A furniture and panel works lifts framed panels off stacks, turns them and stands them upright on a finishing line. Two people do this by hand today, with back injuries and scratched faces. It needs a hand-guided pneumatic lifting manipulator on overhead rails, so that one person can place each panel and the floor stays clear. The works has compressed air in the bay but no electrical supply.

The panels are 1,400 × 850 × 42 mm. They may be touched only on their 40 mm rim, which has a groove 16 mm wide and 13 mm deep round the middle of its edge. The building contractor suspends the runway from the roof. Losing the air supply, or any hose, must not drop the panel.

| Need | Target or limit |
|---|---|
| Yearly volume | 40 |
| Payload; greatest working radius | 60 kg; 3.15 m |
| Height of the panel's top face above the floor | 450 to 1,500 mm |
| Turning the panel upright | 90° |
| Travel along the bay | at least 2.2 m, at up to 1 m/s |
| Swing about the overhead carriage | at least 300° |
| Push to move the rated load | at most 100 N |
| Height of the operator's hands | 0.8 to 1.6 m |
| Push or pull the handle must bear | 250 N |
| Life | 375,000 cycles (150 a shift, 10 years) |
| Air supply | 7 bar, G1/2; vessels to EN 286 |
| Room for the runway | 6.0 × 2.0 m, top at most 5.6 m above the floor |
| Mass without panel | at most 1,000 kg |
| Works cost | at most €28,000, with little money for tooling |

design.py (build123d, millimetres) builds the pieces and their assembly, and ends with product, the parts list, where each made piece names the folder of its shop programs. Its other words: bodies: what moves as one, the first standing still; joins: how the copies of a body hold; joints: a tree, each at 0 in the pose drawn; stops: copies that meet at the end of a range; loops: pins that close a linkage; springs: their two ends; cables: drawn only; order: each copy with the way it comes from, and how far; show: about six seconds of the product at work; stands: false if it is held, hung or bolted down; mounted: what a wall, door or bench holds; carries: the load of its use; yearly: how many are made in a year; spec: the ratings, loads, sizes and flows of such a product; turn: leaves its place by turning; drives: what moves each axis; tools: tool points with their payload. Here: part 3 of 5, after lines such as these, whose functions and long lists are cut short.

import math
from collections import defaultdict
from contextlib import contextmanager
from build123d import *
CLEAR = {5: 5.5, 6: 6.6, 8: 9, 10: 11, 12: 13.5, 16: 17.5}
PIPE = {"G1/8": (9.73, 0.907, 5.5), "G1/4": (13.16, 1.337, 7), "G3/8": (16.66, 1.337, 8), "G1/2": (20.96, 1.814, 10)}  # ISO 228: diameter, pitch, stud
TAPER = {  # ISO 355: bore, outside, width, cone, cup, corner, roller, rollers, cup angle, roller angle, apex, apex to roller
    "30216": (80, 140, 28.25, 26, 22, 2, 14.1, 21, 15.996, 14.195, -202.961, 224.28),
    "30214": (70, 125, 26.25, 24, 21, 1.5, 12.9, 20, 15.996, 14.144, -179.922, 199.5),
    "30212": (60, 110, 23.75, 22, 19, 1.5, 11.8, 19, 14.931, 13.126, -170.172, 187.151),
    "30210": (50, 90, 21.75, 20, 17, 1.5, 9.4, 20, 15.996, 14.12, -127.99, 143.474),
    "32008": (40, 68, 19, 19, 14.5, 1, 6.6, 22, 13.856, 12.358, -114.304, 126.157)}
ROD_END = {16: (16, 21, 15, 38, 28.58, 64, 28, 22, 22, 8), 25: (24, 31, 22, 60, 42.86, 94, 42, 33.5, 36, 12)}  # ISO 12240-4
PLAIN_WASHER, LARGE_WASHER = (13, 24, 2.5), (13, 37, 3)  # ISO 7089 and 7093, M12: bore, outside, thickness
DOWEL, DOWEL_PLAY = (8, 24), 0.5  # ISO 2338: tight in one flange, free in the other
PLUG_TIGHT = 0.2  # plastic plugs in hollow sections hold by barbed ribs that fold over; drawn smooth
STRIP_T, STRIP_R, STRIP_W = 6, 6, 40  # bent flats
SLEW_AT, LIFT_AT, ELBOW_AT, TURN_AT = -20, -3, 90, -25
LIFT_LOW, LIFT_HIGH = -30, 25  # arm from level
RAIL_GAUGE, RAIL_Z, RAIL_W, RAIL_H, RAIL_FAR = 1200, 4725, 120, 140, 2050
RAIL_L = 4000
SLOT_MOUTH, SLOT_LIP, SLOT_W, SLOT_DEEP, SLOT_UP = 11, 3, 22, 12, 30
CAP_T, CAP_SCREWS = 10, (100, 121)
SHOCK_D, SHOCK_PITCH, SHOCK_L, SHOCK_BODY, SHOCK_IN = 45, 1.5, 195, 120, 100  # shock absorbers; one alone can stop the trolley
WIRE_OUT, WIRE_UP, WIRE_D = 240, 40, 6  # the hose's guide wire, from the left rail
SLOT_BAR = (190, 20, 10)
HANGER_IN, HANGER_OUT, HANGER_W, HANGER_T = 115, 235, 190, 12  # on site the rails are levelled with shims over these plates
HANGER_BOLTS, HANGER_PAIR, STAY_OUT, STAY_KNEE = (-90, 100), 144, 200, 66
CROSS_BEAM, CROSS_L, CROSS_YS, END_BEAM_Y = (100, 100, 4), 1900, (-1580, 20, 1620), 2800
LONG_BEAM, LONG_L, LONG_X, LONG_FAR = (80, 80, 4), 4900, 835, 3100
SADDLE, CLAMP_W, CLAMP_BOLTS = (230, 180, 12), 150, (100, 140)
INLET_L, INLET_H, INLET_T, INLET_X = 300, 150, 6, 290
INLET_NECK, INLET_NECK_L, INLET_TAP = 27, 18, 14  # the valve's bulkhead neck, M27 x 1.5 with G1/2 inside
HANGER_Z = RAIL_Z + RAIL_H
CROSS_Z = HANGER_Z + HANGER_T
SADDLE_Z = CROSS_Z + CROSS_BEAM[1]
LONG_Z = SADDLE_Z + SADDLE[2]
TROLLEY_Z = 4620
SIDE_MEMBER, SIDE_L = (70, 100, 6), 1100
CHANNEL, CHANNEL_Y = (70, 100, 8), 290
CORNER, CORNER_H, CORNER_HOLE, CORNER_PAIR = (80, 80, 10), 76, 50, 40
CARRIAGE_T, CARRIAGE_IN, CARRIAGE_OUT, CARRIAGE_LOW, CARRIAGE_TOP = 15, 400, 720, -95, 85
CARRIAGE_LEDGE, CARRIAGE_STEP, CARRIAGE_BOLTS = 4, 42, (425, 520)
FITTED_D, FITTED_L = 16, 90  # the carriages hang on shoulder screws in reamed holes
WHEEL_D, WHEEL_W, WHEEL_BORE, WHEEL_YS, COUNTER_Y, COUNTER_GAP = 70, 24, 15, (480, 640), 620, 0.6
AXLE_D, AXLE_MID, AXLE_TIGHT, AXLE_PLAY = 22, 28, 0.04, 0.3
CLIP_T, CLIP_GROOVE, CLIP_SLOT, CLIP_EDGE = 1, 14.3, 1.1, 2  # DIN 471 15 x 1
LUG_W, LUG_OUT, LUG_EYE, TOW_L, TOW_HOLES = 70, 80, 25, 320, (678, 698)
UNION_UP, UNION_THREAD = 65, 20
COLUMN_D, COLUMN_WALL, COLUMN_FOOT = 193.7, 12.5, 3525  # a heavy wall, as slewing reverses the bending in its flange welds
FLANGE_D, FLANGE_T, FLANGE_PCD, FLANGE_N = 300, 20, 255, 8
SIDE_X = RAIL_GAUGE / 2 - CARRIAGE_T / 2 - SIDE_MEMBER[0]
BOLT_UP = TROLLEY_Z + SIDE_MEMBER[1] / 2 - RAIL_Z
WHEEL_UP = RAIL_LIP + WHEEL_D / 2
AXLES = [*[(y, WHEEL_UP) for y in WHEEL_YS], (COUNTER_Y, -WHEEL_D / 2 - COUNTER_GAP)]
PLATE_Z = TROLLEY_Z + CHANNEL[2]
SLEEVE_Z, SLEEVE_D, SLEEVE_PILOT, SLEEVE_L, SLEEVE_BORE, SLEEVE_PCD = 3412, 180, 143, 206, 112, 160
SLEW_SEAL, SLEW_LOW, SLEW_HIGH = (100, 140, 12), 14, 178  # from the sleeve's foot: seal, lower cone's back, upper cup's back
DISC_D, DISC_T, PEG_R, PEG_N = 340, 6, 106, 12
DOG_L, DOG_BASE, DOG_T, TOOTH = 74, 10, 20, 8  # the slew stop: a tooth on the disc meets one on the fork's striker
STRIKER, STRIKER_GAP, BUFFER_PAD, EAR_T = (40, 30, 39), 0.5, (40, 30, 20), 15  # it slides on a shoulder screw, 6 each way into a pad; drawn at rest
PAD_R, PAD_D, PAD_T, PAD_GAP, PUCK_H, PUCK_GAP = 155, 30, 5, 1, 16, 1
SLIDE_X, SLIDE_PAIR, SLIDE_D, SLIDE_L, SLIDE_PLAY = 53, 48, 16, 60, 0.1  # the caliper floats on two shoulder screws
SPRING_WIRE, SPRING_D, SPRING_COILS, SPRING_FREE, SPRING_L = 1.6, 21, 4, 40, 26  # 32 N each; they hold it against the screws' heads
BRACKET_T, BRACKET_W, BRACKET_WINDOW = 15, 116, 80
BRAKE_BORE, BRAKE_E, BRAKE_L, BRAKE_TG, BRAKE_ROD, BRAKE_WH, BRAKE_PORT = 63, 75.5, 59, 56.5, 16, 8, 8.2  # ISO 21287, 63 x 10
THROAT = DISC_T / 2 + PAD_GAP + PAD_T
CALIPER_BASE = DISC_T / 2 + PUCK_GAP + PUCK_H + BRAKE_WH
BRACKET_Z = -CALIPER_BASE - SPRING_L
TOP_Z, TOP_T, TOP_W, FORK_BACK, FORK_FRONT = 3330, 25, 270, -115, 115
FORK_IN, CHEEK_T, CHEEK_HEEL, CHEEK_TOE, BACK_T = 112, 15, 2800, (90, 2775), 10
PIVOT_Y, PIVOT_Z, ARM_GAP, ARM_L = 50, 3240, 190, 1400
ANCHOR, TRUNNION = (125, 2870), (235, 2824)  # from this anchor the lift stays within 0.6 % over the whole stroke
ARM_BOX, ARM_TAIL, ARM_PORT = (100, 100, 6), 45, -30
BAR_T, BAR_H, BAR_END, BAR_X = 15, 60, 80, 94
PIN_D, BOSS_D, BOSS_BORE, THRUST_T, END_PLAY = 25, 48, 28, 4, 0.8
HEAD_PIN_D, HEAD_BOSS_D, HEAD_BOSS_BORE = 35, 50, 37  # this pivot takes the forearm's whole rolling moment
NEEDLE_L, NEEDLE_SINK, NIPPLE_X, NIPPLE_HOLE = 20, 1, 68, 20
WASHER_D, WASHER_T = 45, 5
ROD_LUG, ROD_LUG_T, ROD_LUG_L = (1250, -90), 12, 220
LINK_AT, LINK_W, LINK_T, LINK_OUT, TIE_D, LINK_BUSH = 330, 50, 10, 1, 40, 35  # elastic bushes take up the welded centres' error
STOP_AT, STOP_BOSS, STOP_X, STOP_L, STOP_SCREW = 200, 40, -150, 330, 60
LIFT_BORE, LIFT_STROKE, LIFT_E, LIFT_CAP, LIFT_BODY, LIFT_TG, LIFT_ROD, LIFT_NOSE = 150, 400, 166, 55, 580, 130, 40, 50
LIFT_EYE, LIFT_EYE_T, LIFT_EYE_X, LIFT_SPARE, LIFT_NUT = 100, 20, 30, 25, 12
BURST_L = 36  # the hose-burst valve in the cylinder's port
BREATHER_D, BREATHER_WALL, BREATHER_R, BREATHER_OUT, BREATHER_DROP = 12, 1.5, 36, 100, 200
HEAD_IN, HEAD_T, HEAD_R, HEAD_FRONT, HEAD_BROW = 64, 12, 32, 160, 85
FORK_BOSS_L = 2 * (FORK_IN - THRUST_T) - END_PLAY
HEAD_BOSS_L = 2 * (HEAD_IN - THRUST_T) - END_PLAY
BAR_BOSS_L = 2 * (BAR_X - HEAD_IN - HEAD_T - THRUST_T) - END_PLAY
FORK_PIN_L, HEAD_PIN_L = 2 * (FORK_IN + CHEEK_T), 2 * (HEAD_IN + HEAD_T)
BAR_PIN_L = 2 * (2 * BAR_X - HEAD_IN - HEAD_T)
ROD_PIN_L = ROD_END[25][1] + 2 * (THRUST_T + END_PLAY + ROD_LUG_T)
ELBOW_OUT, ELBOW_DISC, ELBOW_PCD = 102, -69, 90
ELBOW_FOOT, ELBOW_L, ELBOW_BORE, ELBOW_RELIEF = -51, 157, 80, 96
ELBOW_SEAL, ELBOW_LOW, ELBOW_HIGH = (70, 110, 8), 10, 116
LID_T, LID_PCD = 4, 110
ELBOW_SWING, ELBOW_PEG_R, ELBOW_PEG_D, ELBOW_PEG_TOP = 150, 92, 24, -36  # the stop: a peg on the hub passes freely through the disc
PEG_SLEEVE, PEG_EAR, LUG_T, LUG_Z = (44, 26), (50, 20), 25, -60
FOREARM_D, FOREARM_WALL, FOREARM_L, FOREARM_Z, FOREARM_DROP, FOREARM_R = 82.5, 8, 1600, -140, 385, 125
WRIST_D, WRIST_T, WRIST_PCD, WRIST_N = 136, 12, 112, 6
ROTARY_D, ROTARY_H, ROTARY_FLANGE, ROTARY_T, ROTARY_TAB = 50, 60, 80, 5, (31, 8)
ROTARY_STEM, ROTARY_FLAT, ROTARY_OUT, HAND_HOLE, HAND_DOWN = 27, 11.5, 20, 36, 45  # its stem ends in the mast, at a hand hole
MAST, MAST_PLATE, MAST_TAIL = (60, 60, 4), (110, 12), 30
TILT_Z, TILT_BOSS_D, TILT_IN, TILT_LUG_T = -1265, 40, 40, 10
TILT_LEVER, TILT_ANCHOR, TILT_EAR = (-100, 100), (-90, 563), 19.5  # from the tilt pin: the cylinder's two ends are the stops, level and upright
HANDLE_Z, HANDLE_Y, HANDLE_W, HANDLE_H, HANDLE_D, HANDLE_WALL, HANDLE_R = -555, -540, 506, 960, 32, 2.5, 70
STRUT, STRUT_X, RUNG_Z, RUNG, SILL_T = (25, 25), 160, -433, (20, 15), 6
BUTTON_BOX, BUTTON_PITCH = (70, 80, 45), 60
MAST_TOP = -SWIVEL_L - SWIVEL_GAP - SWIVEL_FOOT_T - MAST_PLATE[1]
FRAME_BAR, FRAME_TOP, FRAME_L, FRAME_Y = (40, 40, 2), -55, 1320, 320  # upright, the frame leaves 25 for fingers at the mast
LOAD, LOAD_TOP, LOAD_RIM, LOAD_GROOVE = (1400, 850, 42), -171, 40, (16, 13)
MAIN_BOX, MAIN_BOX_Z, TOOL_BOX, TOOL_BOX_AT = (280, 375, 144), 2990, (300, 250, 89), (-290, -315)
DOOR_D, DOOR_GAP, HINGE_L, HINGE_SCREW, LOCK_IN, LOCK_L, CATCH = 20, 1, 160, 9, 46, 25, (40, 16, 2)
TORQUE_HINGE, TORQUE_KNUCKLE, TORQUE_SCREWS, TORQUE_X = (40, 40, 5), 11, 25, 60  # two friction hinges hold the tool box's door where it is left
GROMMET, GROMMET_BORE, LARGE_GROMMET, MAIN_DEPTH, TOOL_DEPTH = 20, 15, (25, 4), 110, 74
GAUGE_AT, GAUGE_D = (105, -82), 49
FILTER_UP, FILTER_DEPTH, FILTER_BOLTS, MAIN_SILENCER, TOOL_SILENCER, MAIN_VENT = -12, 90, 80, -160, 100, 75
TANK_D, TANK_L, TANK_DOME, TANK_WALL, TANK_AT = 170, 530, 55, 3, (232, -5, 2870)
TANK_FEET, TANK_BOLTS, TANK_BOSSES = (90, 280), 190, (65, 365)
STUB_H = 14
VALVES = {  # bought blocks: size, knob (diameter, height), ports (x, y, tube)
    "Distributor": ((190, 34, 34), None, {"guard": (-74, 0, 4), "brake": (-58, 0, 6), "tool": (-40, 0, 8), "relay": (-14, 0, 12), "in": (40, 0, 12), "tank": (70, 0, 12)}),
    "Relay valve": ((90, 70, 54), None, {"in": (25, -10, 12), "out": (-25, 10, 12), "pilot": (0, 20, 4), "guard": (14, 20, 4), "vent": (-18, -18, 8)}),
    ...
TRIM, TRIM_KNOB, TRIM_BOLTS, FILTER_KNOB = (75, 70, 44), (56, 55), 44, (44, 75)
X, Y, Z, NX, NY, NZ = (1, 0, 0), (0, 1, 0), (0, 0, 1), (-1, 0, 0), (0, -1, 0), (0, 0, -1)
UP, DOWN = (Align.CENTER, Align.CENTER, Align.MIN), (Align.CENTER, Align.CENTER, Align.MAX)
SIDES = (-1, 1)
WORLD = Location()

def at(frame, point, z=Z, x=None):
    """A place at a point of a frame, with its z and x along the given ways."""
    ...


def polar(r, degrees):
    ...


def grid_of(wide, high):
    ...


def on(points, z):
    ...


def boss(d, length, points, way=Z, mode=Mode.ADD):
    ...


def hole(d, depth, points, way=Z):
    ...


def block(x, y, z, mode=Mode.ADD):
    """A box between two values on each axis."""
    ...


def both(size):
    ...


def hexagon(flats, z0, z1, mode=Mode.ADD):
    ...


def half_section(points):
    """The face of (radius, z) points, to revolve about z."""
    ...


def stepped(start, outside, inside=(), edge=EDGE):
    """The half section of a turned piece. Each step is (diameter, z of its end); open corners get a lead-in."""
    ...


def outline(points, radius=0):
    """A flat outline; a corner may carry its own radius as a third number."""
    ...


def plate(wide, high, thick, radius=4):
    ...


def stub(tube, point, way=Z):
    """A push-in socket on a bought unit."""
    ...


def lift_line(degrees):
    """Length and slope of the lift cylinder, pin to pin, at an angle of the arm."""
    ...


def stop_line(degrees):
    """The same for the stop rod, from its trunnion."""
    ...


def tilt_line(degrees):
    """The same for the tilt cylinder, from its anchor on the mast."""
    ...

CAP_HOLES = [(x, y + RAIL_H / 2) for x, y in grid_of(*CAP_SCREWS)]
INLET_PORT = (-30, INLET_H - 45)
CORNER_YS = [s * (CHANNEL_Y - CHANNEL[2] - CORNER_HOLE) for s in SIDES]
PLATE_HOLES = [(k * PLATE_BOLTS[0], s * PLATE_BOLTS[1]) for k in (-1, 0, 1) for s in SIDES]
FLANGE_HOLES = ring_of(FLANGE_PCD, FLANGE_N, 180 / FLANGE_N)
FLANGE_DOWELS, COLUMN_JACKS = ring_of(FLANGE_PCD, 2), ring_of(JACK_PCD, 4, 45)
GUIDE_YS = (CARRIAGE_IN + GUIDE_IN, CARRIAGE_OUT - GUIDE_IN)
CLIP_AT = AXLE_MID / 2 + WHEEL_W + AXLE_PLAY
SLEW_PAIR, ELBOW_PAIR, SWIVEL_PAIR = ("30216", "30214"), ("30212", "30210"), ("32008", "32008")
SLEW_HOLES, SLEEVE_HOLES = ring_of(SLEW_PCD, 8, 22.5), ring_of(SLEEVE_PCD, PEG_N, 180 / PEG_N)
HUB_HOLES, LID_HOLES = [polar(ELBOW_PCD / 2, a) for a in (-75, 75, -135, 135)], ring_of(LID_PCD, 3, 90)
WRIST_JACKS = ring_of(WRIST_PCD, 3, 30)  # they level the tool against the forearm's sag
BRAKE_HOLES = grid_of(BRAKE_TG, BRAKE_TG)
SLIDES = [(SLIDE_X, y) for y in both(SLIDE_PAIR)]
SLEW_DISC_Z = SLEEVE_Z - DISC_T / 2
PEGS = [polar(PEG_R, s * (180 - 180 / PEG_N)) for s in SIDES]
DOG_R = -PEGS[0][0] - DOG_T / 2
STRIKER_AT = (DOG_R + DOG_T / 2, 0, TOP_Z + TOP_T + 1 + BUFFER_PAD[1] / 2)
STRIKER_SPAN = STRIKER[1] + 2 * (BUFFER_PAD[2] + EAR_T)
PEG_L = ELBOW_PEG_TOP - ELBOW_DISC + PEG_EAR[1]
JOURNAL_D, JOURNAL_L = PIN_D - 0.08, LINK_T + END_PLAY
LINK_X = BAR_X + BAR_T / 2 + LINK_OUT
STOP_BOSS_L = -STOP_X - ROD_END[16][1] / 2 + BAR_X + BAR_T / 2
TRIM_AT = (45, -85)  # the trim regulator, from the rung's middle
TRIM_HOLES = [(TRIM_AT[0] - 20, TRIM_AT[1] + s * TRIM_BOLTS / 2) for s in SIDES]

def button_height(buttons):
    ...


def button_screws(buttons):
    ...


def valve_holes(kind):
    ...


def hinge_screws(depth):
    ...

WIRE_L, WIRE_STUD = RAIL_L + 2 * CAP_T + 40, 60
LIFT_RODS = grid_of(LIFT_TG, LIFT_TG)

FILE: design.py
def make_rotary_joint():
    with BuildPart() as part:
        revolve(stepped(-ROTARY_T, [(ROTARY_FLANGE, 0), (ROTARY_D, ROTARY_H)], [(30.1, ROTARY_H - 12)] + [(8.2, ROTARY_H)]), Axis.Z)
        block((ROTARY_D / 2 - 1, ROTARY_TAB[0]), both(ROTARY_TAB[1]), (0, WRIST_T - 2))
        for s in SIDES:
            stub(4, (0, s * 14, ROTARY_H))
    return part.part


ROTARY_FOOT = MAST_TOP - ROTARY_OUT
ROTARY_PORTS = {0: (-5.5, 0), -1: polar(8.3, -55), 1: polar(8.3, 55)}  # the supply's 8 tube and two of 4


def make_rotary_core():
    with BuildPart() as part:
        revolve(stepped(ROTARY_FOOT, [(ROTARY_STEM, -ROTARY_T - 2), (30, ROTARY_H - 12.2)]), Axis.Z)
        block((ROTARY_FLAT, ROTARY_STEM), both(ROTARY_STEM), (ROTARY_FOOT, MAST_TOP + MAST_PLATE[1] + 4), Mode.SUBTRACT)
        for s, point in ROTARY_PORTS.items():
            hole(4.2 if s else 8.2, 18, [(*point, ROTARY_FOOT)])
    return part.part


def elbow_size(tube):
    """Height of the tube's axis over the seat, and the socket's reach."""
    return tube + 8, 2 * tube + 8


PILOT_PORT = (11, 0, 38)


def make_elbow(thread, tube, play=0.2, piloted=False):
    d, _, long = PIPE[thread]
    high, reach = elbow_size(tube)
    with BuildPart() as part:
        boss(d, long, [(0, 0, 0)], NZ)
        hexagon(math.ceil(d) + 3, 0, 5)
        boss(tube + 5, high + tube / 2 + 4, [(0, 0, 0)])
        boss(tube + 6, reach, [(0, 0, high)], X)
        hole(tube + play, reach - 4, [(reach, 0, high)], NX)
        hole(tube - 2, 6, [(0, 0, high)], X)
        hole(tube - 3, high + long + 2, [(0, 0, -long)])
        if piloted:
            boss(24, 16, [(0, 0, PILOT_PORT[2] - 8)])
            stub(4, PILOT_PORT, X)
    return part.part


def make_union():
    with BuildPart() as part:
        boss(UNION_THREAD, 24, [(0, 0, 0)], NZ)
        hexagon(24, 0, 6)
        boss(19, 24, [(0, 0, 0)])
        hole(12.2, 48, [(0, 0, -24)])
    return part.part


def make_burst_valve():
    d, _, long = PIPE["G1/2"]
    with BuildPart() as part:
        boss(d, long, [(0, 0, 0)], NZ)
        hexagon(27, 0, BURST_L)
        hole(d, 14, [(0, 0, BURST_L)], NZ)
        hole(12, BURST_L + long, [(0, 0, -long)])
    return part.part


def make_inlet_valve():
    with BuildPart() as part:
        boss(INLET_NECK, INLET_NECK_L, [(0, 0, 0)], NZ)
        hexagon(32, 0, 50)
        boss(12, 28, [(0, 0, 25)], Y)
        block(both(12), (26, 32), (15, 75))  # lever
        boss(19, 20, [(0, 0, 50)])
        hole(12.2, 70 + INLET_NECK_L, [(0, 0, -INLET_NECK_L)])
        hole(PIPE["G1/2"][0], INLET_TAP, [(0, 0, -INLET_NECK_L)])
    return part.part


def make_pipe_plug():
    with BuildPart() as part:
        boss(PIPE["G1/2"][0], PIPE["G1/2"][2], [(0, 0, 0)], NZ)
        hexagon(24, 0, 8)
    return part.part


def make_drain_cock():
    with BuildPart() as part:
        boss(PIPE["G1/4"][0], PIPE["G1/4"][2], [(0, 0, 0)], NZ)
        hexagon(17, 0, 32)
        boss(9, 80, [(0, 0, 0)])
        block((8, 14), both(8), (8, 40))
        hole(5, 87, [(0, 0, -7)])
    return part.part


def make_silencer():
    with BuildPart() as part:
        boss(PIPE["G1/4"][0], 11, [(0, 0, 0)], NZ)
        hexagon(17, 0, 6)
        boss(18, 44, [(0, 0, 6)])
        hole(8.2, 50, [(0, 0, -11)])
    return part.part


TANK_PAD = TANK_AT[0] - FORK_IN - CHEEK_T
TANK_SOCKETS = [*[((TANK_D / 2 + 12, 0, z), X) for z in TANK_BOSSES], ((0, -TANK_D / 2 - 8, 110), NY), ((0, 0, TANK_L + 8), Z)]


def make_reservoir():
    with BuildPart() as part:
        for wall, mode in ((0, Mode.ADD), (TANK_WALL, Mode.SUBTRACT)):
            with BuildSketch(Plane.XZ) as section:
                with Locations((0, TANK_DOME), (0, TANK_L - TANK_DOME)):
                    Ellipse(TANK_D / 2 - wall, TANK_DOME - wall)
                with Locations((0, TANK_L / 2)):
                    Rectangle(TANK_D - 2 * wall, TANK_L - 2 * TANK_DOME)
                split(bisect_by=Plane.YZ)
            revolve(section.sketch, Axis.Z, mode=mode)
            if not wall:
                for z in TANK_FEET:
                    block((-TANK_PAD, 6 - TANK_PAD), both(TANK_BOLTS + 28), (z - 20, z + 20))
                    block((-TANK_PAD, 0), both(70), (z - 20, z + 20))
                for point, way in TANK_SOCKETS:
                    boss(34, 24, [point], -Vector(way))
                boss(24, 16, [(0, 0, -8)])
        for point, way in TANK_SOCKETS:
            hole(PIPE["G1/2"][0], 24, [point], -Vector(way))
        hole(PIPE["G1/4"][0], 16, [(0, 0, -8)])
        hole(CLEAR[8], 6, [(-TANK_PAD, s * TANK_BOLTS / 2, z) for s in SIDES for z in TANK_FEET], X)
    return part.part


FILTER_OUT, KNOB_STEM, FILTER_PORTS = 50, 12, [(s * 18, 35, 84) for s in SIDES]


def make_filter():
    """Its foot on z = 0 against the box's wall, y up."""
    with BuildPart() as part:
        plate(40, FILTER_BOLTS + 20, 10)
        block(both(40), both(50), (0, 20))
        block(both(62), (-35, 35), (20, 96))
        boss(44, 30, [(0, -35, FILTER_OUT)], NY)  # bowl
        boss(KNOB_STEM, 16, [(0, 35, FILTER_OUT)], Y)
        hole(6, 10, [(0, s * FILTER_BOLTS / 2, 0) for s in SIDES])
        for point in FILTER_PORTS:
            stub(12, point, Y)
    return part.part


def make_knob(d, high):
    with BuildPart() as part:
        revolve(stepped(0, [(d - 6, high / 3), (d, high)], edge=2), Axis.Z)
        with Locations((0, 0, high)):
            with PolarLocations(d / 2 + 1, 10):
                Cylinder(2.5, 0.55 * high, align=DOWN, mode=Mode.SUBTRACT)
        hole(KNOB_STEM, 16, [(0, 0, 0)])
    return part.part


def make_valve(kind):
    size, knob, ports = VALVES[kind]
    with BuildPart() as part:
        plate(*size, 3)
        if knob:
            boss(*knob, [(0, size[1] / 2, size[2] / 2)], Y)
        hole(CLEAR[5], size[2], on(valve_holes(kind), 0))
        for x, y, tube in ports.values():
            stub(tube, (x, y, size[2]))
    return part.part


TRIM_PORTS = {"trim in": (-3, TRIM[1] / 2, TRIM[2] / 2), "trim out": (15, TRIM[1] / 2, TRIM[2] / 2)}


def make_trim_regulator():
    with BuildPart() as part:
        plate(*TRIM, 5)
        hole(CLEAR[6], TRIM[2], [(x - TRIM_AT[0], y - TRIM_AT[1], 0) for x, y in TRIM_HOLES])
        for point in TRIM_PORTS.values():
            stub(6, point, Y)
        boss(KNOB_STEM, 16, [(TRIM[0] / 2, 0, TRIM[2] / 2)], X)
    return part.part


BUTTON_PORTS = [(-29, -4), (-19, -4)]  # a socket for each button, behind the box


def make_button_box(buttons):
    high = button_height(buttons)
    with BuildPart() as part:
        plate(BUTTON_BOX[0], high, BUTTON_BOX[2], 6)
        chamfer(part.edges().group_by(Axis.Z)[-1], 2)
        hole(CLEAR[5], BUTTON_BOX[2], [(0, y, 0) for y in button_screws(buttons)])
        hole(10, BUTTON_BOX[2] - 10, [(0, y, 10) for y in button_screws(buttons)])
        for x, z in BUTTON_PORTS[:buttons]:
            boss(9.6, 30, [(x, high / 2 - 6, z)], NY)
            hole(4.2, 18, [(x, high / 2 - 6, z)], NY)
    return part.part


def make_button():
    with BuildPart() as part:
        revolve(stepped(0, [(30, 6), (23, 11)], edge=1), Axis.Z)
    return part.part


SENSOR_H = FRAME_TOP - FRAME_BAR[1] - LOAD_TOP


def make_load_sensor():
    with BuildPart() as part:
        block(both(32), both(28), (-45, 0))
        boss(10, SENSOR_H, [(0, 0, 0)], NZ)  # plunger
        hole(8, 14, [(0, 0, 0)], NZ)
        stub(4, (0, 14, -28), Y)
    return part.part


def make_gauge():
    with BuildPart() as part:
        boss(PIPE["G1/4"][0], 11, [(0, 0, 0)], NZ)
        block(both(14), both(14), (0, 8))
        revolve(stepped(8, [(GAUGE_D - 2, 29.5), (GAUGE_D, 35.5)], edge=0.8), Axis.Z)
        hole(GAUGE_D - 5, 5, [(0, 0, 30.5)])
        hole(4.2, 14, [(0, 0, -11)])
    return part.part


def make_gauge_dial():
    with BuildPart() as part:
        boss(GAUGE_D - 5, 1, [(0, 0, 30.5)])
        with Locations((0, 0, 31.5)):
            with PolarLocations(GAUGE_D * 0.37, 11, -45, 270, endpoint=True):
                Box(4, 0.8, 1, mode=Mode.SUBTRACT)
        boss(5, 1, [(0, 0, 31.5)])
        block(both(1.4), (0, GAUGE_D * 0.3), (31.5, 32.3))  # pointer
    return part.part


def make_grommet(d, wall):
    with BuildPart() as part:
        revolve(stepped(-wall - 2, [(d + 2.5, -wall), (d, 0), (d + 5, 2)], [(d - GROMMET + GROMMET_BORE, 2)]), Axis.Z)
    return part.part


def make_blind_grommet():
    wall = MAST[2]
    with BuildPart() as part:
        revolve(stepped(-wall - 2, [(HAND_HOLE + 2.5, -wall), (HAND_HOLE, 0), (HAND_HOLE + 5, 2)]), Axis.Z)
        hole(HAND_HOLE - 5, wall + 2, [(0, 0, 0)], NZ)
    return part.part


def make_tube_plug(section):
    wide, high, wall = section
    with BuildPart() as part:
        plate(wide, high, 3, 2 * wall)
        with BuildSketch():
            RectangleRounded(wide - 2 * wall + PLUG_TIGHT, high - 2 * wall + PLUG_TIGHT, wall + PLUG_TIGHT / 2)
            Rectangle(wide - 2 * wall - 5, high - 2 * wall - 5, mode=Mode.SUBTRACT)
        extrude(amount=-14)
    return part.part


def make_hose_tie(points, radius):
    """Pulled tight round a bar and the hoses beside it; its head sits on the first corner."""
    inside = outline(points, radius)
    with BuildPart() as part:
        extrude(offset(inside, 1.2) - inside, amount=2.4, both=True)
        out = 1 + 1.5 / math.hypot(*points[0][:2])
        with Locations((points[0][0] * out, points[0][1] * out)):
            Box(7, 7, 7)
        extrude(inside, amount=5, both=True, mode=Mode.SUBTRACT)
    return part.part


STRUT_TIE = [(-17, -1), (-STRUT[0] / 2, -STRUT[1] / 2, 0), (STRUT[0] / 2, -STRUT[1] / 2, 0), (STRUT[0] / 2, STRUT[1] / 2, 0), (-17, STRUT[1] / 2, 2)]
MAST_TIE = [(41, -30), (41, 30), (-30, 30, 8), (-30, -30, 8)]
FRAME_TIE = [(-33, 28), (-33, -8), (-20, -20), (20, -20), (20, 20), (-6, 28)]


KNUCKLE_D, KNUCKLE_UP, LEAF_W, LEAF_T, LOCK_STUD, LOCK_SQUARE = 6, 3.2, 15, 1.5, 9, 7


def make_hinge_leaf(side):
    """The pin lies along z; the wall's face is at y = -KNUCKLE_UP, the box toward +x."""
    pitch = HINGE_L / 5
    with BuildPart() as part:
        block((side * (KNUCKLE_D / 2 + 0.3), side * LEAF_W), (-KNUCKLE_UP, LEAF_T - KNUCKLE_UP), both(HINGE_L))
        for k in (-2, 0, 2) if side > 0 else (-1, 1):
            boss(KNUCKLE_D, pitch - 0.2, [(0, 0, (k - 0.5) * pitch + 0.1)])
            block((side * 0.8, side * LEAF_W), (-KNUCKLE_UP, LEAF_T - KNUCKLE_UP), ((k - 0.5) * pitch + 0.1, (k + 0.5) * pitch - 0.1))
        boss(3 if side > 0 else 3.1, HINGE_L - 1, [(0, 0, 0.5 - HINGE_L / 2)], mode=Mode.ADD if side > 0 else Mode.SUBTRACT)
        hole(3.8, LEAF_T, [(side * HINGE_SCREW, -KNUCKLE_UP, z) for z, _ in hinge_screws(0)], Y)
    return part.part


def make_torque_leaf(side):
    """Placed as the piano hinge is; the box's leaf carries the pin and its friction cartridge."""
    long, wide, thick = TORQUE_HINGE
    r, span = TORQUE_KNUCKLE / 2, (-long / 2, 4.8) if side > 0 else (5, long / 2)
    with BuildPart() as part:
        block((side * (r + 0.3), side * wide / 2), (-r, thick - r), both(long))
        fillet(part.edges().filter_by(Axis.Y).sort_by(lambda e: side * e.center().X)[-2:], 3)
        block((0, side * (r + 0.4)), (-r, thick - r), span)
        boss(TORQUE_KNUCKLE, span[1] - span[0], [(0, 0, span[0])])
        boss(5 if side > 0 else 5.04, long - 0.5, [(0, 0, -long / 2)], mode=Mode.ADD if side > 0 else Mode.SUBTRACT)
        with Locations(*[at(WORLD, (side * TORQUE_SCREWS / 2, thick - r, z), Y) for z in both(TORQUE_SCREWS)]):
            CounterSinkHole(2.15, 4.48, depth=thick, counter_sink_angle=90)
    return part.part


def make_cam_lock():
    with BuildPart() as part:
        boss(19, LOCK_L - 0.2, [(0, 0, 0)], NZ)
        block(both(19), both(16), (-LOCK_L, 0), Mode.INTERSECT)
        revolve(half_section([(0, 0), (17, 0), (17, 2), (15, 4), (7.6, 4), (7.6, 1), (0, 1)]), Axis.Z)
        hole(12.1, LOCK_L + 1, [(0, 0, 1)], NZ)
    return part.part


def make_cam_lock_barrel():
    with BuildPart() as part:
        revolve(stepped(-LOCK_L - LOCK_STUD, [(6, -LOCK_L), (12, 1), (15, 4)], edge=0.3), Axis.Z)
        block(both(LOCK_SQUARE), both(LOCK_SQUARE), (0.2 - LOCK_L - CATCH[2], -LOCK_L))
        block(both(2.3), both(8), (-10, 4), Mode.SUBTRACT)
    return part.part


def make_lock_cam():
    with BuildPart() as part:
        with BuildSketch():
            with Locations((16, 0)):
                SlotOverall(48, 16)
        extrude(amount=CATCH[2])
        block(both(LOCK_SQUARE + 0.1), both(LOCK_SQUARE + 0.1), (0, CATCH[2]), Mode.SUBTRACT)
    return part.part


def make_load_frame():
    wide, deep, high = LOAD
    with BuildPart() as part:
        block(both(wide), both(deep), (-high, 0))
        block(both(wide), both(deep), ((-high - LOAD_GROOVE[0]) / 2, (LOAD_GROOVE[0] - high) / 2), Mode.SUBTRACT)
        block(both(wide - 2 * LOAD_GROOVE[1] - 2), both(deep - 2 * LOAD_GROOVE[1] - 2), (-high, 0))
        block(both(wide - 2 * LOAD_RIM), both(deep - 2 * LOAD_RIM), (-high, 0), Mode.SUBTRACT)
        block(both(wide - 20), both(deep - 20), (-2, 0), Mode.SUBTRACT)
    return part.part


def make_load_sheet():
    with BuildPart() as part:
        block(both(LOAD[0] - 20), both(LOAD[1] - 20), (-2, 0))
    return part.part


# ================================================================ layout: where each copy sits, what it moves with, how it goes in
PLACES, BODIES, JOINS, ORDER, JOINTS, LOOPS, STOPS, SPRINGS = defaultdict(list), defaultdict(list), [], [], [], [], [], []
BENCHES = [ORDER]


def spot(frame, point=(0, 0, 0)):
    return [round(v, 3) for v in (frame * Pos(*point)).position]


def heading(frame, way):
    return [round(v, 6) for v in ((frame * Pos(*way)).position - frame.position).normalized()]


def add(body, piece, place):
    PLACES[piece].append(place)
    BODIES[body].append(f"{piece}-{len(PLACES[piece])}")
    return BODIES[body][-1]


def step(names, frame, way, travel):
    BENCHES[-1].append({"put": names, **({"from": heading(frame, way), "travel": travel} if BENCHES[-1] else {})})


def put(body, piece, place, way=Z, travel=60, **joins):
    """One copy, which comes in from `way` in its own axes, and its joins to earlier copies."""
    name = add(body, piece, place)
    step([name], place, way, travel)
    JOINS.extend([name, other, kind] for kind, others in joins.items() for other in others)
    return name


def unit(parts, place, way=Z, travel=60):
    """The parts of one bought unit: (body, piece), or with a shift of its own."""
    names = [add(body, piece, place * shift[0] if shift else place) for body, piece, *shift in parts]
    step(names, place, way, travel)
    return names


def fasten(body, piece, frame, points, way=Z):
    """Screws or nuts that bear at these points and come in along their axes."""
    names = [add(body, piece, at(frame, p, way)) for p in points]
    step(names, frame, way, 6 + (float(piece.split("x")[-1]) if "x" in piece else 30))
    return names


def press_in(body, piece, frame, points, way, seat):
    """Dowels or clinch nuts, pressed into one piece."""
    JOINS.extend([name, seat, "press"] for name in fasten(body, piece, frame, points, way))


def fasten_round(body, piece, frame, points, way):
    """Bolts on a circle round a tube: each is brought in from the side."""
    for x, y, z in points:
        moves = (Vector(heading(frame, way)) * (float(piece.split("x")[-1]) + 6), Vector(heading(frame, (x, y, 0))) * 200)
        BENCHES[-1].append({"put": [add(body, piece, at(frame, (x, y, z), way))], "path": [list(move) for move in moves]})


@contextmanager
def bench(name, frame, way, travel):
    """What is built aside, then comes in as one."""
    BENCHES.append([])
    yield
    steps = BENCHES.pop()
    group = f"{name} {1 + sum(s.get('group', '').rpartition(' ')[0] == name for s in ORDER)}"
    ORDER.append({"group": group, "steps": steps})
    step(["@" + group], frame, way, travel)


def plug_ends(body, piece, tube, length, ends=(0, 1)):
    """Plastic plugs in the ends of a hollow section."""
    name, number = tube.rsplit("-", 1)
    for end in ends:
        put(body, piece, at(PLACES[name][int(number) - 1], (0, 0, end * length), Z if end else NZ), travel=20, press=[tube])


def tie_hoses(body, piece, bar, places):
    for place in places:
        JOINS.append([add(body, piece, place), bar, "tie"])
        ORDER.append({"put": JOINS[-1][:1], "in_place": "tied"})


def joint(name, kind, base, moves, frame, axis, **more):
    JOINTS.append({"name": name, "type": kind, "on": base, "moves": moves, "at": spot(DATUM * frame), "axis": heading(frame, axis), **more})


def loop(first, second, frame):
    LOOPS.append({"between": [first, second], "at": spot(DATUM * frame), "axis": heading(frame, X)})


def stop(name, value, *pair):
    STOPS.append({"joint": name, "at": value, "between": list(pair)})


def aside(frame, x, y=0, z=0):
    """For a plate that stands along the arm: its x runs out, its y up, and its thickness from x."""
    return at(frame, (x, y, z), X)


SLEW = Rot(0, 0, SLEW_AT)
UPPER = SLEW * Pos(0, PIVOT_Y, PIVOT_Z) * Rot(LIFT_AT, 0, 0)
LOWER = Pos(0, 0, -ARM_GAP) * UPPER
HEAD = LOWER * Pos(0, ARM_L, 0) * Rot(-LIFT_AT, 0, 0)
HUB = HEAD * Pos(0, ELBOW_OUT, 0)
ELBOW = HUB * Rot(0, 0, 90 + ELBOW_AT)
WRIST = ELBOW * Pos(FOREARM_L, 0, FOREARM_Z - FOREARM_DROP - WRIST_T)
TOOL = WRIST * Rot(0, 0, TURN_AT - SLEW_AT - 90 - ELBOW_AT)
TILT = TOOL * Pos(0, 0, TILT_Z)
# Heights are named from the hall floor; the model stands with the handle's foot on z = 0.
DATUM = Pos(0, 0, -(TOOL.position.Z + HANDLE_Z - HANDLE_H - SILL_T - 6))
RAM = SLEW * Pos(0, *ANCHOR) * Rot(lift_line(LIFT_AT)[1], 0, 0)
BARREL = at(RAM, (0, LIFT_EYE, 0), Y)
STOP = SLEW * Pos(STOP_X, *TRUNNION) * Rot(stop_line(LIFT_AT)[1], 0, 0)
TILTER = TILT * Pos(0, *TILT_ANCHOR) * Rot(tilt_line(0)[1], 0, 0)
MAIN, CASE = at(SLEW, (0, FORK_BACK, MAIN_BOX_Z), NY), at(TOOL, (0, *TOOL_BOX_AT), NY)
TANK = SLEW * Pos(*TANK_AT)

SLEW_CALIPER, ELBOW_CALIPER = at(SLEW, (0, -PAD_R, SLEW_DISC_Z), Z, NY), at(HUB, (PAD_R, 0, ELBOW_DISC + DISC_T / 2), NZ)
WIRE_X, WIRE_Z, RAIL_NEAR = -RAIL_GAUGE / 2 - WIRE_OUT, RAIL_Z + WIRE_UP, RAIL_FAR - RAIL_L
BRACKET = at(WORLD, (INLET_X, END_BEAM_Y - CROSS_BEAM[0] / 2 + 20, SADDLE_Z), NY)
INLET = BRACKET * Pos(*INLET_PORT, INLET_T)
UNIONS = {e: at(WORLD, (0, e * CHANNEL_Y, TROLLEY_Z + UNION_UP), (0, e, 0)) for e in SIDES}
SOCKETS = {}  # name: body, place of the mouth, z pointing out


def elbow_fitting(name, body, thread, tube, place, piece=None):
    high, reach = elbow_size(tube)
    SOCKETS[name] = body, at(place, (reach, 0, high), X)
    return put(body, piece or f"Elbow {thread.replace('/', '_')} {tube}", place, travel=20)


def valve(name, body, kind, place):
    size, _, ports = VALVES[kind]
    put(body, kind, place, travel=160)
    fasten(body, f"Screw M5x{size[2] + 6}", place, on(valve_holes(kind), size[2]))
    SOCKETS.update({f"{name} {port}": (body, place * Pos(x, y, size[2] + STUB_H)) for port, (x, y, _) in ports.items()})


def hang_runway():
    step([add("runway", "Long beam", at(WORLD, (s * LONG_X, LONG_FAR, LONG_Z + LONG_BEAM[1] / 2), NY)) for s in SIDES], WORLD, Z, 0)
    for y in (*CROSS_YS, END_BEAM_Y):
        with bench("beam", WORLD, NZ, 200):
            beam = put("runway", "End beam" if y == END_BEAM_Y else "Cross beam", at(WORLD, (-CROSS_L / 2, y, CROSS_Z + CROSS_BEAM[1] / 2), X))
            for s in SIDES:
                put("runway", "Saddle", Pos(s * LONG_X, y, SADDLE_Z), weld=[beam])
            if y == END_BEAM_Y:
                put("runway", "Inlet bracket", BRACKET, Y, weld=[beam])
            else:
                for x in [s * (RAIL_GAUGE / 2 + x) for s in SIDES for x in HANGER_BOLTS]:
                    put("runway", "Beam sleeve", Pos(x, y, CROSS_Z), travel=130, weld=[beam])
        plug_ends("runway", "Cross beam plug", beam, CROSS_L)
        for s in SIDES:
            clamp = Pos(s * LONG_X, y, LONG_Z + LONG_BEAM[1])
            put("runway", "Beam clamp", clamp)
            fasten("runway", "Bolt M12x110", clamp, on(grid_of(*CLAMP_BOLTS), SADDLE[2]))
    put("runway", "Inlet valve", INLET)
    fasten("runway", "Inlet nut", INLET, [(0, 0, -INLET_T)], NZ)
    for k in (1, 2):
        plug_ends("runway", "Long beam plug", f"Long beam-{k}", LONG_L)
    for s in SIDES:
        hangers = [at(WORLD, (s * RAIL_GAUGE / 2, y, RAIL_Z), Z, (s, 0, 0)) for y in CROSS_YS]
        with bench("rail", WORLD, NZ, 200):
            put("runway", "Rail", at(WORLD, (s * RAIL_GAUGE / 2, RAIL_FAR, RAIL_Z), NY))
            for y, hanger in zip(CROSS_YS, hangers):
                for point, way in (((0, 0, RAIL_H - SLOT_LIP), NZ), ((RAIL_W / 2 - SLOT_LIP, 0, SLOT_UP), NX)):
                    put("runway", "Slot bar", at(hanger, point, way, (0, s, 0)), X, RAIL_FAR - y + SLOT_BAR[0])
                put("runway", "Hanger plate", hanger * Pos(0, 0, RAIL_H))
                pair = both(HANGER_PAIR)
                fasten("runway", "Screw M10x25", hanger, [(0, k, RAIL_H + HANGER_T) for k in pair])
                for k in pair:
                    put("runway", "Hanger stay", at(hanger, (0, k, 0), NY), (1, -1, 0), 100)
                fasten("runway", "Bolt M10x20", hanger, [(RAIL_W / 2 + STRIP_T, k, SLOT_UP) for k in pair], X)
                fasten("runway", "Bolt M10x16", hanger, [(STAY_OUT, k, RAIL_H - STRIP_T) for k in pair], NZ)
        bolts = [(s * (RAIL_GAUGE / 2 + x), y) for x in HANGER_BOLTS for y in CROSS_YS]
        fasten("runway", "Bolt M12x130", WORLD, on(bolts, HANGER_Z), NZ)
        fasten("runway", "Nylon nut M12", WORLD, on(bolts, SADDLE_Z))


def build_carriage(s, e):
    """On the rail at side s, at end e of the trolley: x runs toward that end, y up."""
    frame = at(WORLD, (s * RAIL_GAUGE / 2, 0, RAIL_Z), (e, 0, 0), (0, e, 0))
    out, half = s * e, CARRIAGE_T / 2
    with bench("carriage", frame, (0, 0, out), 150):
        side = put("trolley", "Carriage plate", frame * Pos(0, 0, -half))
        axles = [put("trolley", "Axle", frame * Pos(y, z, 0), travel=70, press=[side]) for y, z in AXLES]
        for k in SIDES:
            for y, z in AXLES:
                body = f"wheel {len(PLACES['Wheel']) + 1}"
                joint(body, "hinge", "trolley", body, frame * Pos(y, z, k * (AXLE_MID + WHEEL_W) / 2), (0, 0, e))  # turned by the rail as the trolley rolls
                put(body, "Wheel", at(frame, (y, z, k * (AXLE_MID / 2 + 0.1)), (0, 0, k)), travel=40)
            clips = fasten("trolley", "Circlip", frame, on(AXLES, k * (CLIP_AT + CLIP_SLOT - CLIP_T)), (0, 0, k))
            JOINS.extend([clip, axle, "snap"] for clip, axle in zip(clips, axles))
        if s < 0:
            fasten("trolley", "Guide roller", frame, [(y, CARRIAGE_LEDGE, 0) for y in GUIDE_YS], Y)
    inner = half + SIDE_MEMBER[0]
    for y in CARRIAGE_BOLTS:
        put("trolley", "Member sleeve", at(frame, (y, BOLT_UP, -out * (half + SIDE_MEMBER[2])), (0, 0, -out)), travel=70)
    put("trolley", "Lifting lug", at(frame, (0, BOLT_UP, -out * inner), (0, out, 0)), Y, 100)
    for y in CARRIAGE_BOLTS:
        put("trolley", f"Shoulder screw {FITTED_D}x{FITTED_L}", at(frame, (y, BOLT_UP, out * (half - FITTED_L)), (0, 0, out)), travel=FITTED_L + 30)
    for piece, z in (("Washer M12", inner + STRIP_T), ("Nylon nut M12", inner + STRIP_T + PLAIN_WASHER[2])):
        fasten("trolley", piece, frame, [(y, BOLT_UP, -out * z) for y in CARRIAGE_BOLTS], (0, 0, -out))
    if (s, e) == (-1, 1):
        put("trolley", "Tow bar", at(frame, (0, BOLT_UP, half), NY), X, 150)
        fasten("trolley", "Screw M8x20", frame, [(y, BOLT_UP, half + STRIP_T) for y in TOW_HOLES])
    return side


def nuts_in_channel(points, way):
    """Each comes down between the cross members and in through its channel's open side."""
    for point in points:
        moves = [list(Vector(way) * 22), [0, -math.copysign(100, point[1]), 0], [0, 0, 150]]
        BENCHES[-1].append({"put": [add("trolley", "Nylon nut M12", at(WORLD, point, way))], "path": moves})


def hang_trolley():
    middle, web = TROLLEY_Z + CHANNEL[1] / 2, CHANNEL_Y - CHANNEL[2]
    pair = [middle + k for k in both(CORNER_PAIR)]
    with bench("trolley", WORLD, Y, RAIL_FAR + CARRIAGE_OUT + 100):
        deck = put("trolley", "Column plate", Pos(0, 0, PLATE_Z))
        press_in("trolley", "Dowel 8x24", WORLD, on(FLANGE_DOWELS, PLATE_Z + DOWEL[1] / 2), NZ, deck)
        fasten("trolley", "Set screw M12x25", WORLD, on(COLUMN_JACKS, PLATE_Z + 25))
        for e in SIDES:
            put("trolley", "Cross member", at(WORLD, (e * SIDE_X, e * CHANNEL_Y, TROLLEY_Z), (-e, 0, 0), (0, -e, 0)), NX, 100)
            put("trolley", "Bulkhead union", UNIONS[e])
            for s in SIDES:
                put("trolley", "Corner angle", at(WORLD, (s * SIDE_X, e * web, middle - s * e * CORNER_H / 2), (0, 0, s * e), (-s, 0, 0)), NX, 120)
            holes = [(s * (SIDE_X - CORNER_HOLE), z) for s in SIDES for z in pair]
            for piece, y in (("Washer M12", CHANNEL_Y), ("Bolt M12x35", CHANNEL_Y + PLAIN_WASHER[2])):
                fasten("trolley", piece, WORLD, [(x, e * y, z) for x, z in holes], (0, e, 0))
            nuts_in_channel([(x, e * (web - CORNER[2]), z) for x, z in holes], (0, -e, 0))
        for piece, z in (("Washer M12", TROLLEY_Z), ("Screw M12x30", TROLLEY_Z - PLAIN_WASHER[2])):
            fasten("trolley", piece, WORLD, on(PLATE_HOLES, z), NZ)
        for s in SIDES:
            member = put("trolley", "Side member", at(WORLD, (s * (SIDE_X + SIDE_MEMBER[0] / 2), SIDE_L / 2, middle), NY, (s, 0, 0)), X, 100)
            plug_ends("trolley", "Side member plug", member, SIDE_L)
            for y, z in [(y, z) for y in CORNER_YS for z in pair]:
                put("trolley", "Member sleeve", at(WORLD, (s * (SIDE_X + SIDE_MEMBER[2]), y, z), (s, 0, 0)), travel=70)
            for piece, x in (("Large washer", 0), ("Screw M12x100", LARGE_WASHER[2])):
                fasten("trolley", piece, WORLD, [(s * (SIDE_X + SIDE_MEMBER[0] + x), y, z) for y in CORNER_YS for z in pair], (s, 0, 0))
            nuts_in_channel([(s * (SIDE_X - CORNER[2]), y, z) for y in CORNER_YS for z in pair], (-s, 0, 0))
        carriages = {(s, e): build_carriage(s, e) for s in SIDES for e in SIDES}
    reach = SHOCK_IN + CARRIAGE_OUT - CARRIAGE_STEP
    ends = {-1: RAIL_NEAR + reach, 1: RAIL_FAR - reach}
    joint("travel", "slide", "runway", "trolley", Pos(0, 0, RAIL_Z), Y, range=list(ends.values()))
    for e, y in ((-1, RAIL_NEAR), (1, RAIL_FAR)):
        for s in SIDES:
            face = at(WORLD, (s * RAIL_GAUGE / 2, y, RAIL_Z), NY)
            put("runway", "End cap" if s > 0 else "Guide cap", face * Pos(0, 0, -CAP_T * (e > 0)), (0, 0, -e))
            fasten("runway", "Screw M8x25", face, on(CAP_HOLES, -e * CAP_T), (0, 0, -e))
            buffer = put("runway", "Shock absorber", at(face, (0, WHEEL_UP, 0), (0, 0, e)), NZ, SHOCK_L)
            put("runway", "Shock nut", at(face, (0, WHEEL_UP, -e * CAP_T), (0, 0, -e)), travel=SHOCK_BODY)
        stop("travel", ends[e], carriages[1, e], buffer)
    put("runway", "Guide wire", at(WORLD, (WIRE_X, RAIL_FAR + (WIRE_L - RAIL_L) / 2, WIRE_Z), NY), NZ, WIRE_L + 20)
    for e, y in ((-1, RAIL_NEAR), (1, RAIL_FAR)):
        fasten("runway", "Nylon nut M8", WORLD, [(WIRE_X, y + e * CAP_T, WIRE_Z)], (0, e, 0))
    with bench("column", WORLD, NZ, 200):
        column = put("trolley", "Column", Pos(0, 0, COLUMN_FOOT + FLANGE_T))
        put("trolley", "Column flange", Pos(0, 0, PLATE_Z - FLANGE_T), weld=[column])
        put("trolley", "Column flange", Pos(0, 0, COLUMN_FOOT), NZ, weld=[column])
    fasten_round("trolley", "Bolt M16x40", WORLD, on(FLANGE_HOLES, PLATE_Z - FLANGE_T), NZ)


def fit_bearings(fixed, turning, housing, foot, sizes, low, high, seal):
    """Two tapers back to back in a housing whose foot is at `foot`, and the seal under them."""
    for size, z, way in ((sizes[0], low + TAPER[sizes[0]][2], NZ), (sizes[1], high, Z)):
        cup, _ = unit([(fixed, f"Cup {size}"), (turning, f"Cone {size}")], at(foot, (0, 0, z), way), travel=120)
        JOINS.append([cup, housing, "press"])
    put(fixed, f"Shaft seal {seal[0]}", foot, NZ, press=[housing])


def lock_bearings(turning, spindle, foot, sizes, high):
    bore, _, wide = TAPER[sizes[1]][:3]
    JOINS.extend([cone, spindle, "press"] for cone in BODIES[turning] if cone.startswith("Cone"))
    put(turning, f"Lock nut KM{bore // 5}", foot * Pos(0, 0, high + wide), travel=120)


def fit_brake(name, body, face, piece, disc, carrier=None):
    """A short cylinder whose front face is at `face`; it presses toward +z, and so draws a floating carrier's pad onto the disc."""
    with bench("brake", face, NZ, 110):
        BRAKES[name] = unit([(body, "Brake cylinder"), (f"{name} piston", "Brake piston")], face)
        puck = put(f"{name} piston", piece, face * Pos(0, 0, BRAKE_WH))
    fasten(body, "Screw M6x70", face, on(BRAKE_HOLES, -BRAKE_L), NZ)
    elbow_fitting(name, body, "G1/8", 6 if carrier else 4, at(face, (0, -BRAKE_E / 2, BRAKE_PORT - BRAKE_L), NY, NZ))
    stroke = PUCK_GAP + PAD_GAP * bool(carrier)
    joint(name, "slide", body, f"{name} piston", face, Z, range=[0, stroke], **({"after": {carrier: PAD_GAP}} if carrier else {}))
    stop(name, 0, *BRAKES[name])
    stop(name, stroke, puck, disc)


def fit_caliper(name, base, frame, disc):
    body = f"{name} caliper"
    with bench("caliper", frame, X, 100):
        caliper = put(body, "Caliper", frame)
        pad = put(body, "Brake pad", at(frame, (0, 0, THROAT), NZ), travel=70)
    for point in on(SLIDES, BRACKET_Z):
        seat = frame * Pos(*point)
        SPRINGS.append({"copy": put(base, "Caliper spring", seat, X), "from": [base, spot(DATUM * seat)], "to": [body, spot(DATUM * seat, (0, 0, SPRING_L))]})
        screw = put(base, f"Shoulder screw {SLIDE_D}x{SLIDE_L}", seat, travel=SLIDE_L + 40)
    joint(body, "slide", base, body, frame * Pos(SLIDE_X, 0, 0), NZ, range=[0, PAD_GAP])
    stop(body, 0, caliper, screw)
    stop(body, PAD_GAP, pad, disc)
    fit_brake(f"{name} brake", body, frame * Pos(0, 0, -CALIPER_BASE) * Rot(0, 0, 180), "Brake puck", disc, body)


def fit_striker():
    """Between its two pads, between the two posts."""
    frame = at(SLEW, STRIKER_AT, NY)
    striker = put("fork", "Striker", SLEW * Pos(*STRIKER_AT), X)
    for s in SIDES:
        put("fork", "Buffer pad", at(frame, (0, 0, s * STRIKER[1] / 2), (0, 0, s)), X)
    put("fork", f"Shoulder screw {FITTED_D}x{STRIKER_SPAN}", frame * Pos(0, 0, -STRIKER_SPAN / 2), travel=STRIKER_SPAN + 30)
    fasten("fork", "Nylon nut M12", frame, [(0, 0, -STRIKER_SPAN / 2)], NZ)
    return striker


def hang_fork():
    foot = Pos(0, 0, SLEEVE_Z)
    with bench("slewing joint", WORLD, NZ, 250):
        with bench("sleeve", WORLD, Z, 0):
            sleeve = put("trolley", "Slew sleeve", foot)
            flange = put("trolley", "Sleeve flange", Pos(0, 0, COLUMN_FOOT - FLANGE_T), travel=150, weld=[sleeve])
        press_in("trolley", "Dowel 8x24", WORLD, on(FLANGE_DOWELS, COLUMN_FOOT - DOWEL[1] / 2), Z, flange)
        fit_bearings("trolley", "fork", sleeve, foot, SLEW_PAIR, SLEW_LOW, SLEW_HIGH, SLEW_SEAL)
        disc = put("trolley", "Slew disc", foot * Pos(0, 0, -DISC_T), NZ)
        fasten("trolley", "Screw M8x20", foot, on(SLEEVE_HOLES, -DISC_T), NZ)
        dog = put("trolley", "Stop dog", at(foot, (-DOG_R, 0, -DISC_T), NX, Y), Y)
        fasten_round("trolley", "Screw M10x16", foot, on(PEGS, 0), Z)
        spindle = put("fork", "Slew spindle", SLEW * Pos(0, 0, TOP_Z + TOP_T), NZ, 320)
        lock_bearings("fork", spindle, foot, SLEW_PAIR, SLEW_HIGH)
    fasten_round("trolley", "Bolt M16x40", WORLD, on(FLANGE_HOLES, COLUMN_FOOT + FLANGE_T), Z)
    with bench("fork", WORLD, NZ, 150):
        top = put("fork", "Top plate", SLEW * Pos(0, 0, TOP_Z))
        cheeks = [put("fork", piece, aside(SLEW, x, 0, TOP_Z), NY, weld=[top]) for piece, x in (("Left cheek", -FORK_IN - CHEEK_T), ("Right cheek", FORK_IN))]
        put("fork", "Trunnion pad", aside(SLEW, -FORK_IN, *TRUNNION), weld=cheeks[:1])
        put("fork", "Back plate", MAIN * Pos(0, 0, -BACK_T), weld=[top, *cheeks])
        put("fork", "Slew bracket", SLEW_CALIPER * Pos(0, 0, BRACKET_Z - BRACKET_T), X, weld=[top])
        for y in (STRIKER_SPAN / 2, EAR_T - STRIKER_SPAN / 2):
            put("fork", "Stop post", at(SLEW * Pos(*STRIKER_AT), (0, y, 0), NY), Y, weld=[top])
    fasten("fork", "Screw M12x45", SLEW, on(SLEW_HOLES, TOP_Z), NZ)
    striker = fit_striker()
    fit_caliper("slew", "fork", SLEW_CALIPER, disc)
    ends = [round(s * (180 - 2 * math.degrees(math.atan2(TOOTH / 2, DOG_R))) - SLEW_AT, 2) for s in SIDES]
    joint("slew", "hinge", "trolley", "fork", foot, Z, range=ends, holds_by="hand")  # slew, elbow and turn swing freely until the brake button parks them
    for end in ends:
        stop("slew", end, striker, dog)


def fit_needles(outer, inner, seat, frame, length, sides=SIDES, d=PIN_D):
    for s in sides:
        cup, _ = unit([(outer, f"Needle cup {d}"), (inner, f"Needle set {d}")], at(frame, (0, 0, s * (length / 2 - NEEDLE_L - NEEDLE_SINK)), (0, 0, s)), travel=40)
        JOINS.append([cup, seat, "press"])


def fit_nipple(body, frame, outside=BOSS_D, along=NIPPLE_X):
    put(body, "Grease nipple", at(frame, (outside / 2, 0, along), X), travel=40)


def cap_pin(body, end):
    put(body, "End washer", end, travel=12)
    fasten(body, "Bolt M10x20", end, [(0, 0, WASHER_T)])


def fit_pin(body, piece, frame, length, washers, way, d=PIN_D):
    """Thrust washers slid in from `way`, the pin along z, and a washer and bolt on each end."""
    for z in washers:
        for s in SIDES:
            put(body, f"Thrust washer {d}", at(frame, (0, 0, s * z), (0, 0, s)), (way[0], s * way[1], 0), 120)
    put(body, piece, frame, NZ, length + 30)
    for s in SIDES:
        cap_pin(body, at(frame, (0, 0, s * length / 2), (0, 0, s)))


def build_arms():
    with bench("lower arm", LOWER, Y, 250):
        with bench("lower weldment", WORLD, Z, 0):
            root = put("lower arm", "Fork boss", aside(LOWER, 0))
            bars = [put("lower arm", "Lower bar", aside(LOWER, s * BAR_X - BAR_T / 2), (0, 0, s), weld=[root]) for s in SIDES]
            tips = [put("lower arm", "Bar boss", at(LOWER, (s * BAR_X, ARM_L, 0), (s, 0, 0)), weld=[bar]) for s, bar in zip(SIDES, bars)]
            for s, bar in zip(SIDES, bars):
                put("lower arm", "Link stud", at(LOWER, (s * LINK_X, LINK_AT, 0), (s, 0, 0)), weld=[bar])
            put("lower arm", "Stop boss", at(LOWER, (BAR_X + BAR_T / 2, STOP_AT, 0), NX), travel=STOP_BOSS_L, weld=bars)
        fit_needles("lower arm", "fork", root, aside(LOWER, 0), FORK_BOSS_L)
        fit_nipple("lower arm", aside(LOWER, 0))
        for s, tip in zip(SIDES, tips):
            fit_needles("lower arm", "head", tip, at(LOWER, (s * BAR_X, ARM_L, 0), (s, 0, 0)), BAR_BOSS_L, [1])
    fit_pin("fork", "Fork pin", aside(LOWER, 0), FORK_PIN_L, [FORK_IN - THRUST_T], (1, -1))
    with bench("upper arm", UPPER, Y, 250):
        with bench("upper weldment", WORLD, Z, 0):
            arm = put("upper arm", "Upper arm", at(UPPER, (0, -ARM_TAIL, 0), Y))
            root = put("upper arm", "Fork boss", aside(UPPER, 0), travel=200, weld=[arm])
            nose = at(UPPER, (0, ARM_L, 0), X, Z)
            tip = put("upper arm", "Head boss", nose, travel=200, weld=[arm])
            put("upper arm", "Tie bar", aside(UPPER, 0, LINK_AT), travel=200, weld=[arm])
            for x in (-ROD_PIN_L / 2, ROD_PIN_L / 2 - ROD_LUG_T):
                put("upper arm", "Rod lug", aside(UPPER, x, *ROD_LUG), NY, weld=[arm])
            faces = [at(UPPER, (0, y, 0), (0, s, 0), (-s, 0, 0)) for s, y in zip(SIDES, (-ARM_TAIL, ARM_L + ARM_TAIL))]
            caps = [put("upper arm", "Arm cap", face, weld=[arm]) for face in faces]
        for face, cap in zip(faces, caps):
            put("upper arm", "Large grommet", face * Pos(0, ARM_PORT, LARGE_GROMMET[1]), travel=20, snap=[cap])
        fit_needles("upper arm", "fork", root, aside(UPPER, 0), FORK_BOSS_L)
        fit_needles("upper arm", "head", tip, nose, HEAD_BOSS_L, d=HEAD_PIN_D)
        fit_nipple("upper arm", aside(UPPER, 0))
        fit_nipple("upper arm", nose, HEAD_BOSS_D, 0)
    fit_pin("fork", "Fork pin", aside(UPPER, 0), FORK_PIN_L, [FORK_IN - THRUST_T], X)
    joint("lift", "hinge", "fork", "upper arm", UPPER, X, range=[LIFT_LOW - LIFT_AT, LIFT_HIGH - LIFT_AT])
    joint("lower pivot", "hinge", "fork", "lower arm", LOWER, X)
    for s, name in zip(SIDES, ("left link", "right link")):
        top, bottom = (arm * Pos(s * LINK_X, LINK_AT, 0) for arm in (UPPER, LOWER))
        place = at(top * Rot(-LIFT_AT, 0, 0), (s * END_PLAY / 2, 0, -ARM_GAP / 2), (s, 0, 0), Z)
        with bench("link", place, Z, 60):
            link = put(name, "Link", place)
            press_in(name, "Link bush", place, [(x, 0, 0) for x in both(ARM_GAP)], Z, link)
        for body, shoulder in (("upper arm", top), ("lower arm", bottom)):
            cap_pin(body, at(shoulder, (s * JOURNAL_L, 0, 0), (s, 0, 0)))
        joint(name, "hinge", "upper arm", name, top, X)
        loop(name, "lower arm", bottom)


def build_head():
    foot = HUB * Pos(0, 0, ELBOW_FOOT)
    with bench("head", HEAD, Y, 250):
        with bench("head weldment", WORLD, Z, 0):
            housing = put("head", "Elbow housing", foot)
            plates = [put("head", "Head plate", aside(HEAD, x), (0, 0, s), weld=[housing]) for s, x in zip(SIDES, (-HEAD_IN - HEAD_T, HEAD_IN))]
            put("head", "Elbow bracket", ELBOW_CALIPER * Pos(0, 0, BRACKET_Z - BRACKET_T), X, weld=plates[1:])
            lug = put("head", "Stop lug", HUB * Pos(0, 0, LUG_Z), Y, weld=[housing])
        fit_bearings("head", "forearm", housing, foot, ELBOW_PAIR, ELBOW_LOW, ELBOW_HIGH, ELBOW_SEAL)
        with bench("forearm", HUB, NZ, 220):
            with bench("forearm weldment", WORLD, Z, 0):
                spindle = put("forearm", "Elbow spindle", ELBOW * Pos(0, 0, ELBOW_DISC))
                tube = put("forearm", "Forearm", ELBOW * Pos(0, 0, FOREARM_Z), X, 100, weld=[spindle])
                put("forearm", "Wrist flange", WRIST, NZ, weld=[tube])
                ear = put("forearm", "Peg ear", ELBOW * Pos(0, 0, ELBOW_DISC - PEG_EAR[1]), NX, weld=[spindle])
                peg = put("forearm", "Elbow peg", ELBOW * Pos(-ELBOW_PEG_R, 0, ELBOW_PEG_TOP - PEG_L), weld=[ear])
            fasten("forearm", "Set screw M8x16", WRIST, on(WRIST_JACKS, 16))
            disc = put("forearm", "Elbow disc", ELBOW * Pos(0, 0, ELBOW_DISC), travel=200)
            fasten("forearm", "Screw M8x20", ELBOW, on(HUB_HOLES, ELBOW_DISC + DISC_T))
            buffer = put("forearm", "Peg sleeve", ELBOW * Pos(-ELBOW_PEG_R, 0, ELBOW_PEG_TOP - PEG_SLEEVE[1]), press=[peg])
        lock_bearings("forearm", spindle, foot, ELBOW_PAIR, ELBOW_HIGH)
        lid = put("head", "Elbow lid", foot * Pos(0, 0, ELBOW_L), travel=150)
        put("head", "Large grommet", foot * Pos(0, 0, ELBOW_L + LID_T), travel=20, snap=[lid])
        fasten("head", "Screw M6x12", foot, on(LID_HOLES, ELBOW_L + LID_T))
        fit_caliper("elbow", "head", ELBOW_CALIPER, disc)
    fit_pin("head", "Head pin", aside(HEAD, 0, 0, ARM_GAP), HEAD_PIN_L, [HEAD_IN - THRUST_T], Y, HEAD_PIN_D)
    fit_pin("head", "Bar pin", aside(HEAD, 0), BAR_PIN_L, [HEAD_IN + HEAD_T, BAR_PIN_L / 2 - THRUST_T], Y)
    joint("head pivot", "hinge", "upper arm", "head", HEAD * Pos(0, 0, ARM_GAP), X)
    loop("head", "lower arm", HEAD)
    ends = [s * ELBOW_SWING - ELBOW_AT for s in SIDES]
    joint("elbow", "hinge", "head", "forearm", HUB, Z, range=ends, holds_by="hand")
    for end in ends:
        stop("elbow", end, lug, buffer)


def fit_lift_cylinder():
    length, reach = lift_line(LIFT_AT)[0], ROD_END[25][5]
    out, eye = length - lift_line(LIFT_LOW)[0] + LIFT_SPARE, at(RAM, (0, length, 0), Y, Z)
    anchor = at(RAM, (0, 0, 0), X, NZ)
    with bench("lift cylinder", RAM, NZ, 350):
        with bench("eye weldment", WORLD, Z, 0):
            root = put("barrel", "Anchor boss", anchor)
            lugs = [put("barrel", "Eye lug", aside(RAM, x), (0, 0, s), 120, weld=[root]) for s, x in zip(SIDES, (-LIFT_EYE_X - CHEEK_T, LIFT_EYE_X))]
            put("barrel", "Eye plate", BARREL * Pos(0, 0, -LIFT_EYE_T), weld=lugs)
        fit_needles("barrel", "fork", root, anchor, FORK_BOSS_L)
        fit_nipple("barrel", anchor)
        unit([("barrel", "Lift cylinder cap"), ("barrel", "Lift cylinder barrel"), ("ram", "Lift cylinder rod", Pos(0, 0, out))], BARREL)
        fasten("barrel", "Screw M16x40", BARREL, on(LIFT_RODS, -LIFT_EYE_T), NZ)
        put("ram", "Jam nut M24", eye * Pos(0, 0, -reach - LIFT_NUT))
        unit([("ram", "Rod end 25"), ("upper arm", "Rod end ball 25")], eye)
        port = at(BARREL, (0, LIFT_E / 2 + BURST_L, LIFT_CAP / 2), Y, NZ)
        put("barrel", "Burst valve", port * Pos(0, 0, -BURST_L), travel=20)
        elbow_fitting("lift", "barrel", "G1/2", 12, port, "Blocking elbow")
        SOCKETS["lift pilot"] = "barrel", at(port, Vector(PILOT_PORT) + Vector(X) * STUB_H, X)
        port = at(BARREL, (0, LIFT_E / 2, LIFT_BODY - LIFT_CAP / 2), Y, NX)
        vent = put("barrel", "Pipe elbow", port, travel=20)
        put("barrel", "Breather pipe", at(WORLD, spot(port, (BREATHER_D, 0, elbow_size(BREATHER_D)[0])), Z, heading(SLEW, NX)), X, crimp=[vent])  # a cutting ring
    fit_pin("fork", "Fork pin", aside(SLEW, 0, *ANCHOR), FORK_PIN_L, [FORK_IN - THRUST_T], NY)
    fit_pin("upper arm", "Rod pin", aside(UPPER, 0, *ROD_LUG), ROD_PIN_L, [ROD_END[25][1] / 2], NY)
    joint("cylinder pivot", "hinge", "fork", "barrel", RAM, X)
    joint("stroke", "slide", "barrel", "ram", BARREL, Z, range=[-out, LIFT_STROKE - out])
    loop("ram", "upper arm", UPPER * Pos(0, *ROD_LUG))
    stop("stroke", -out, "Lift cylinder rod-1", "Lift cylinder cap-1")
    stop("stroke", LIFT_STROKE - out, "Lift cylinder rod-1", "Lift cylinder barrel-1")
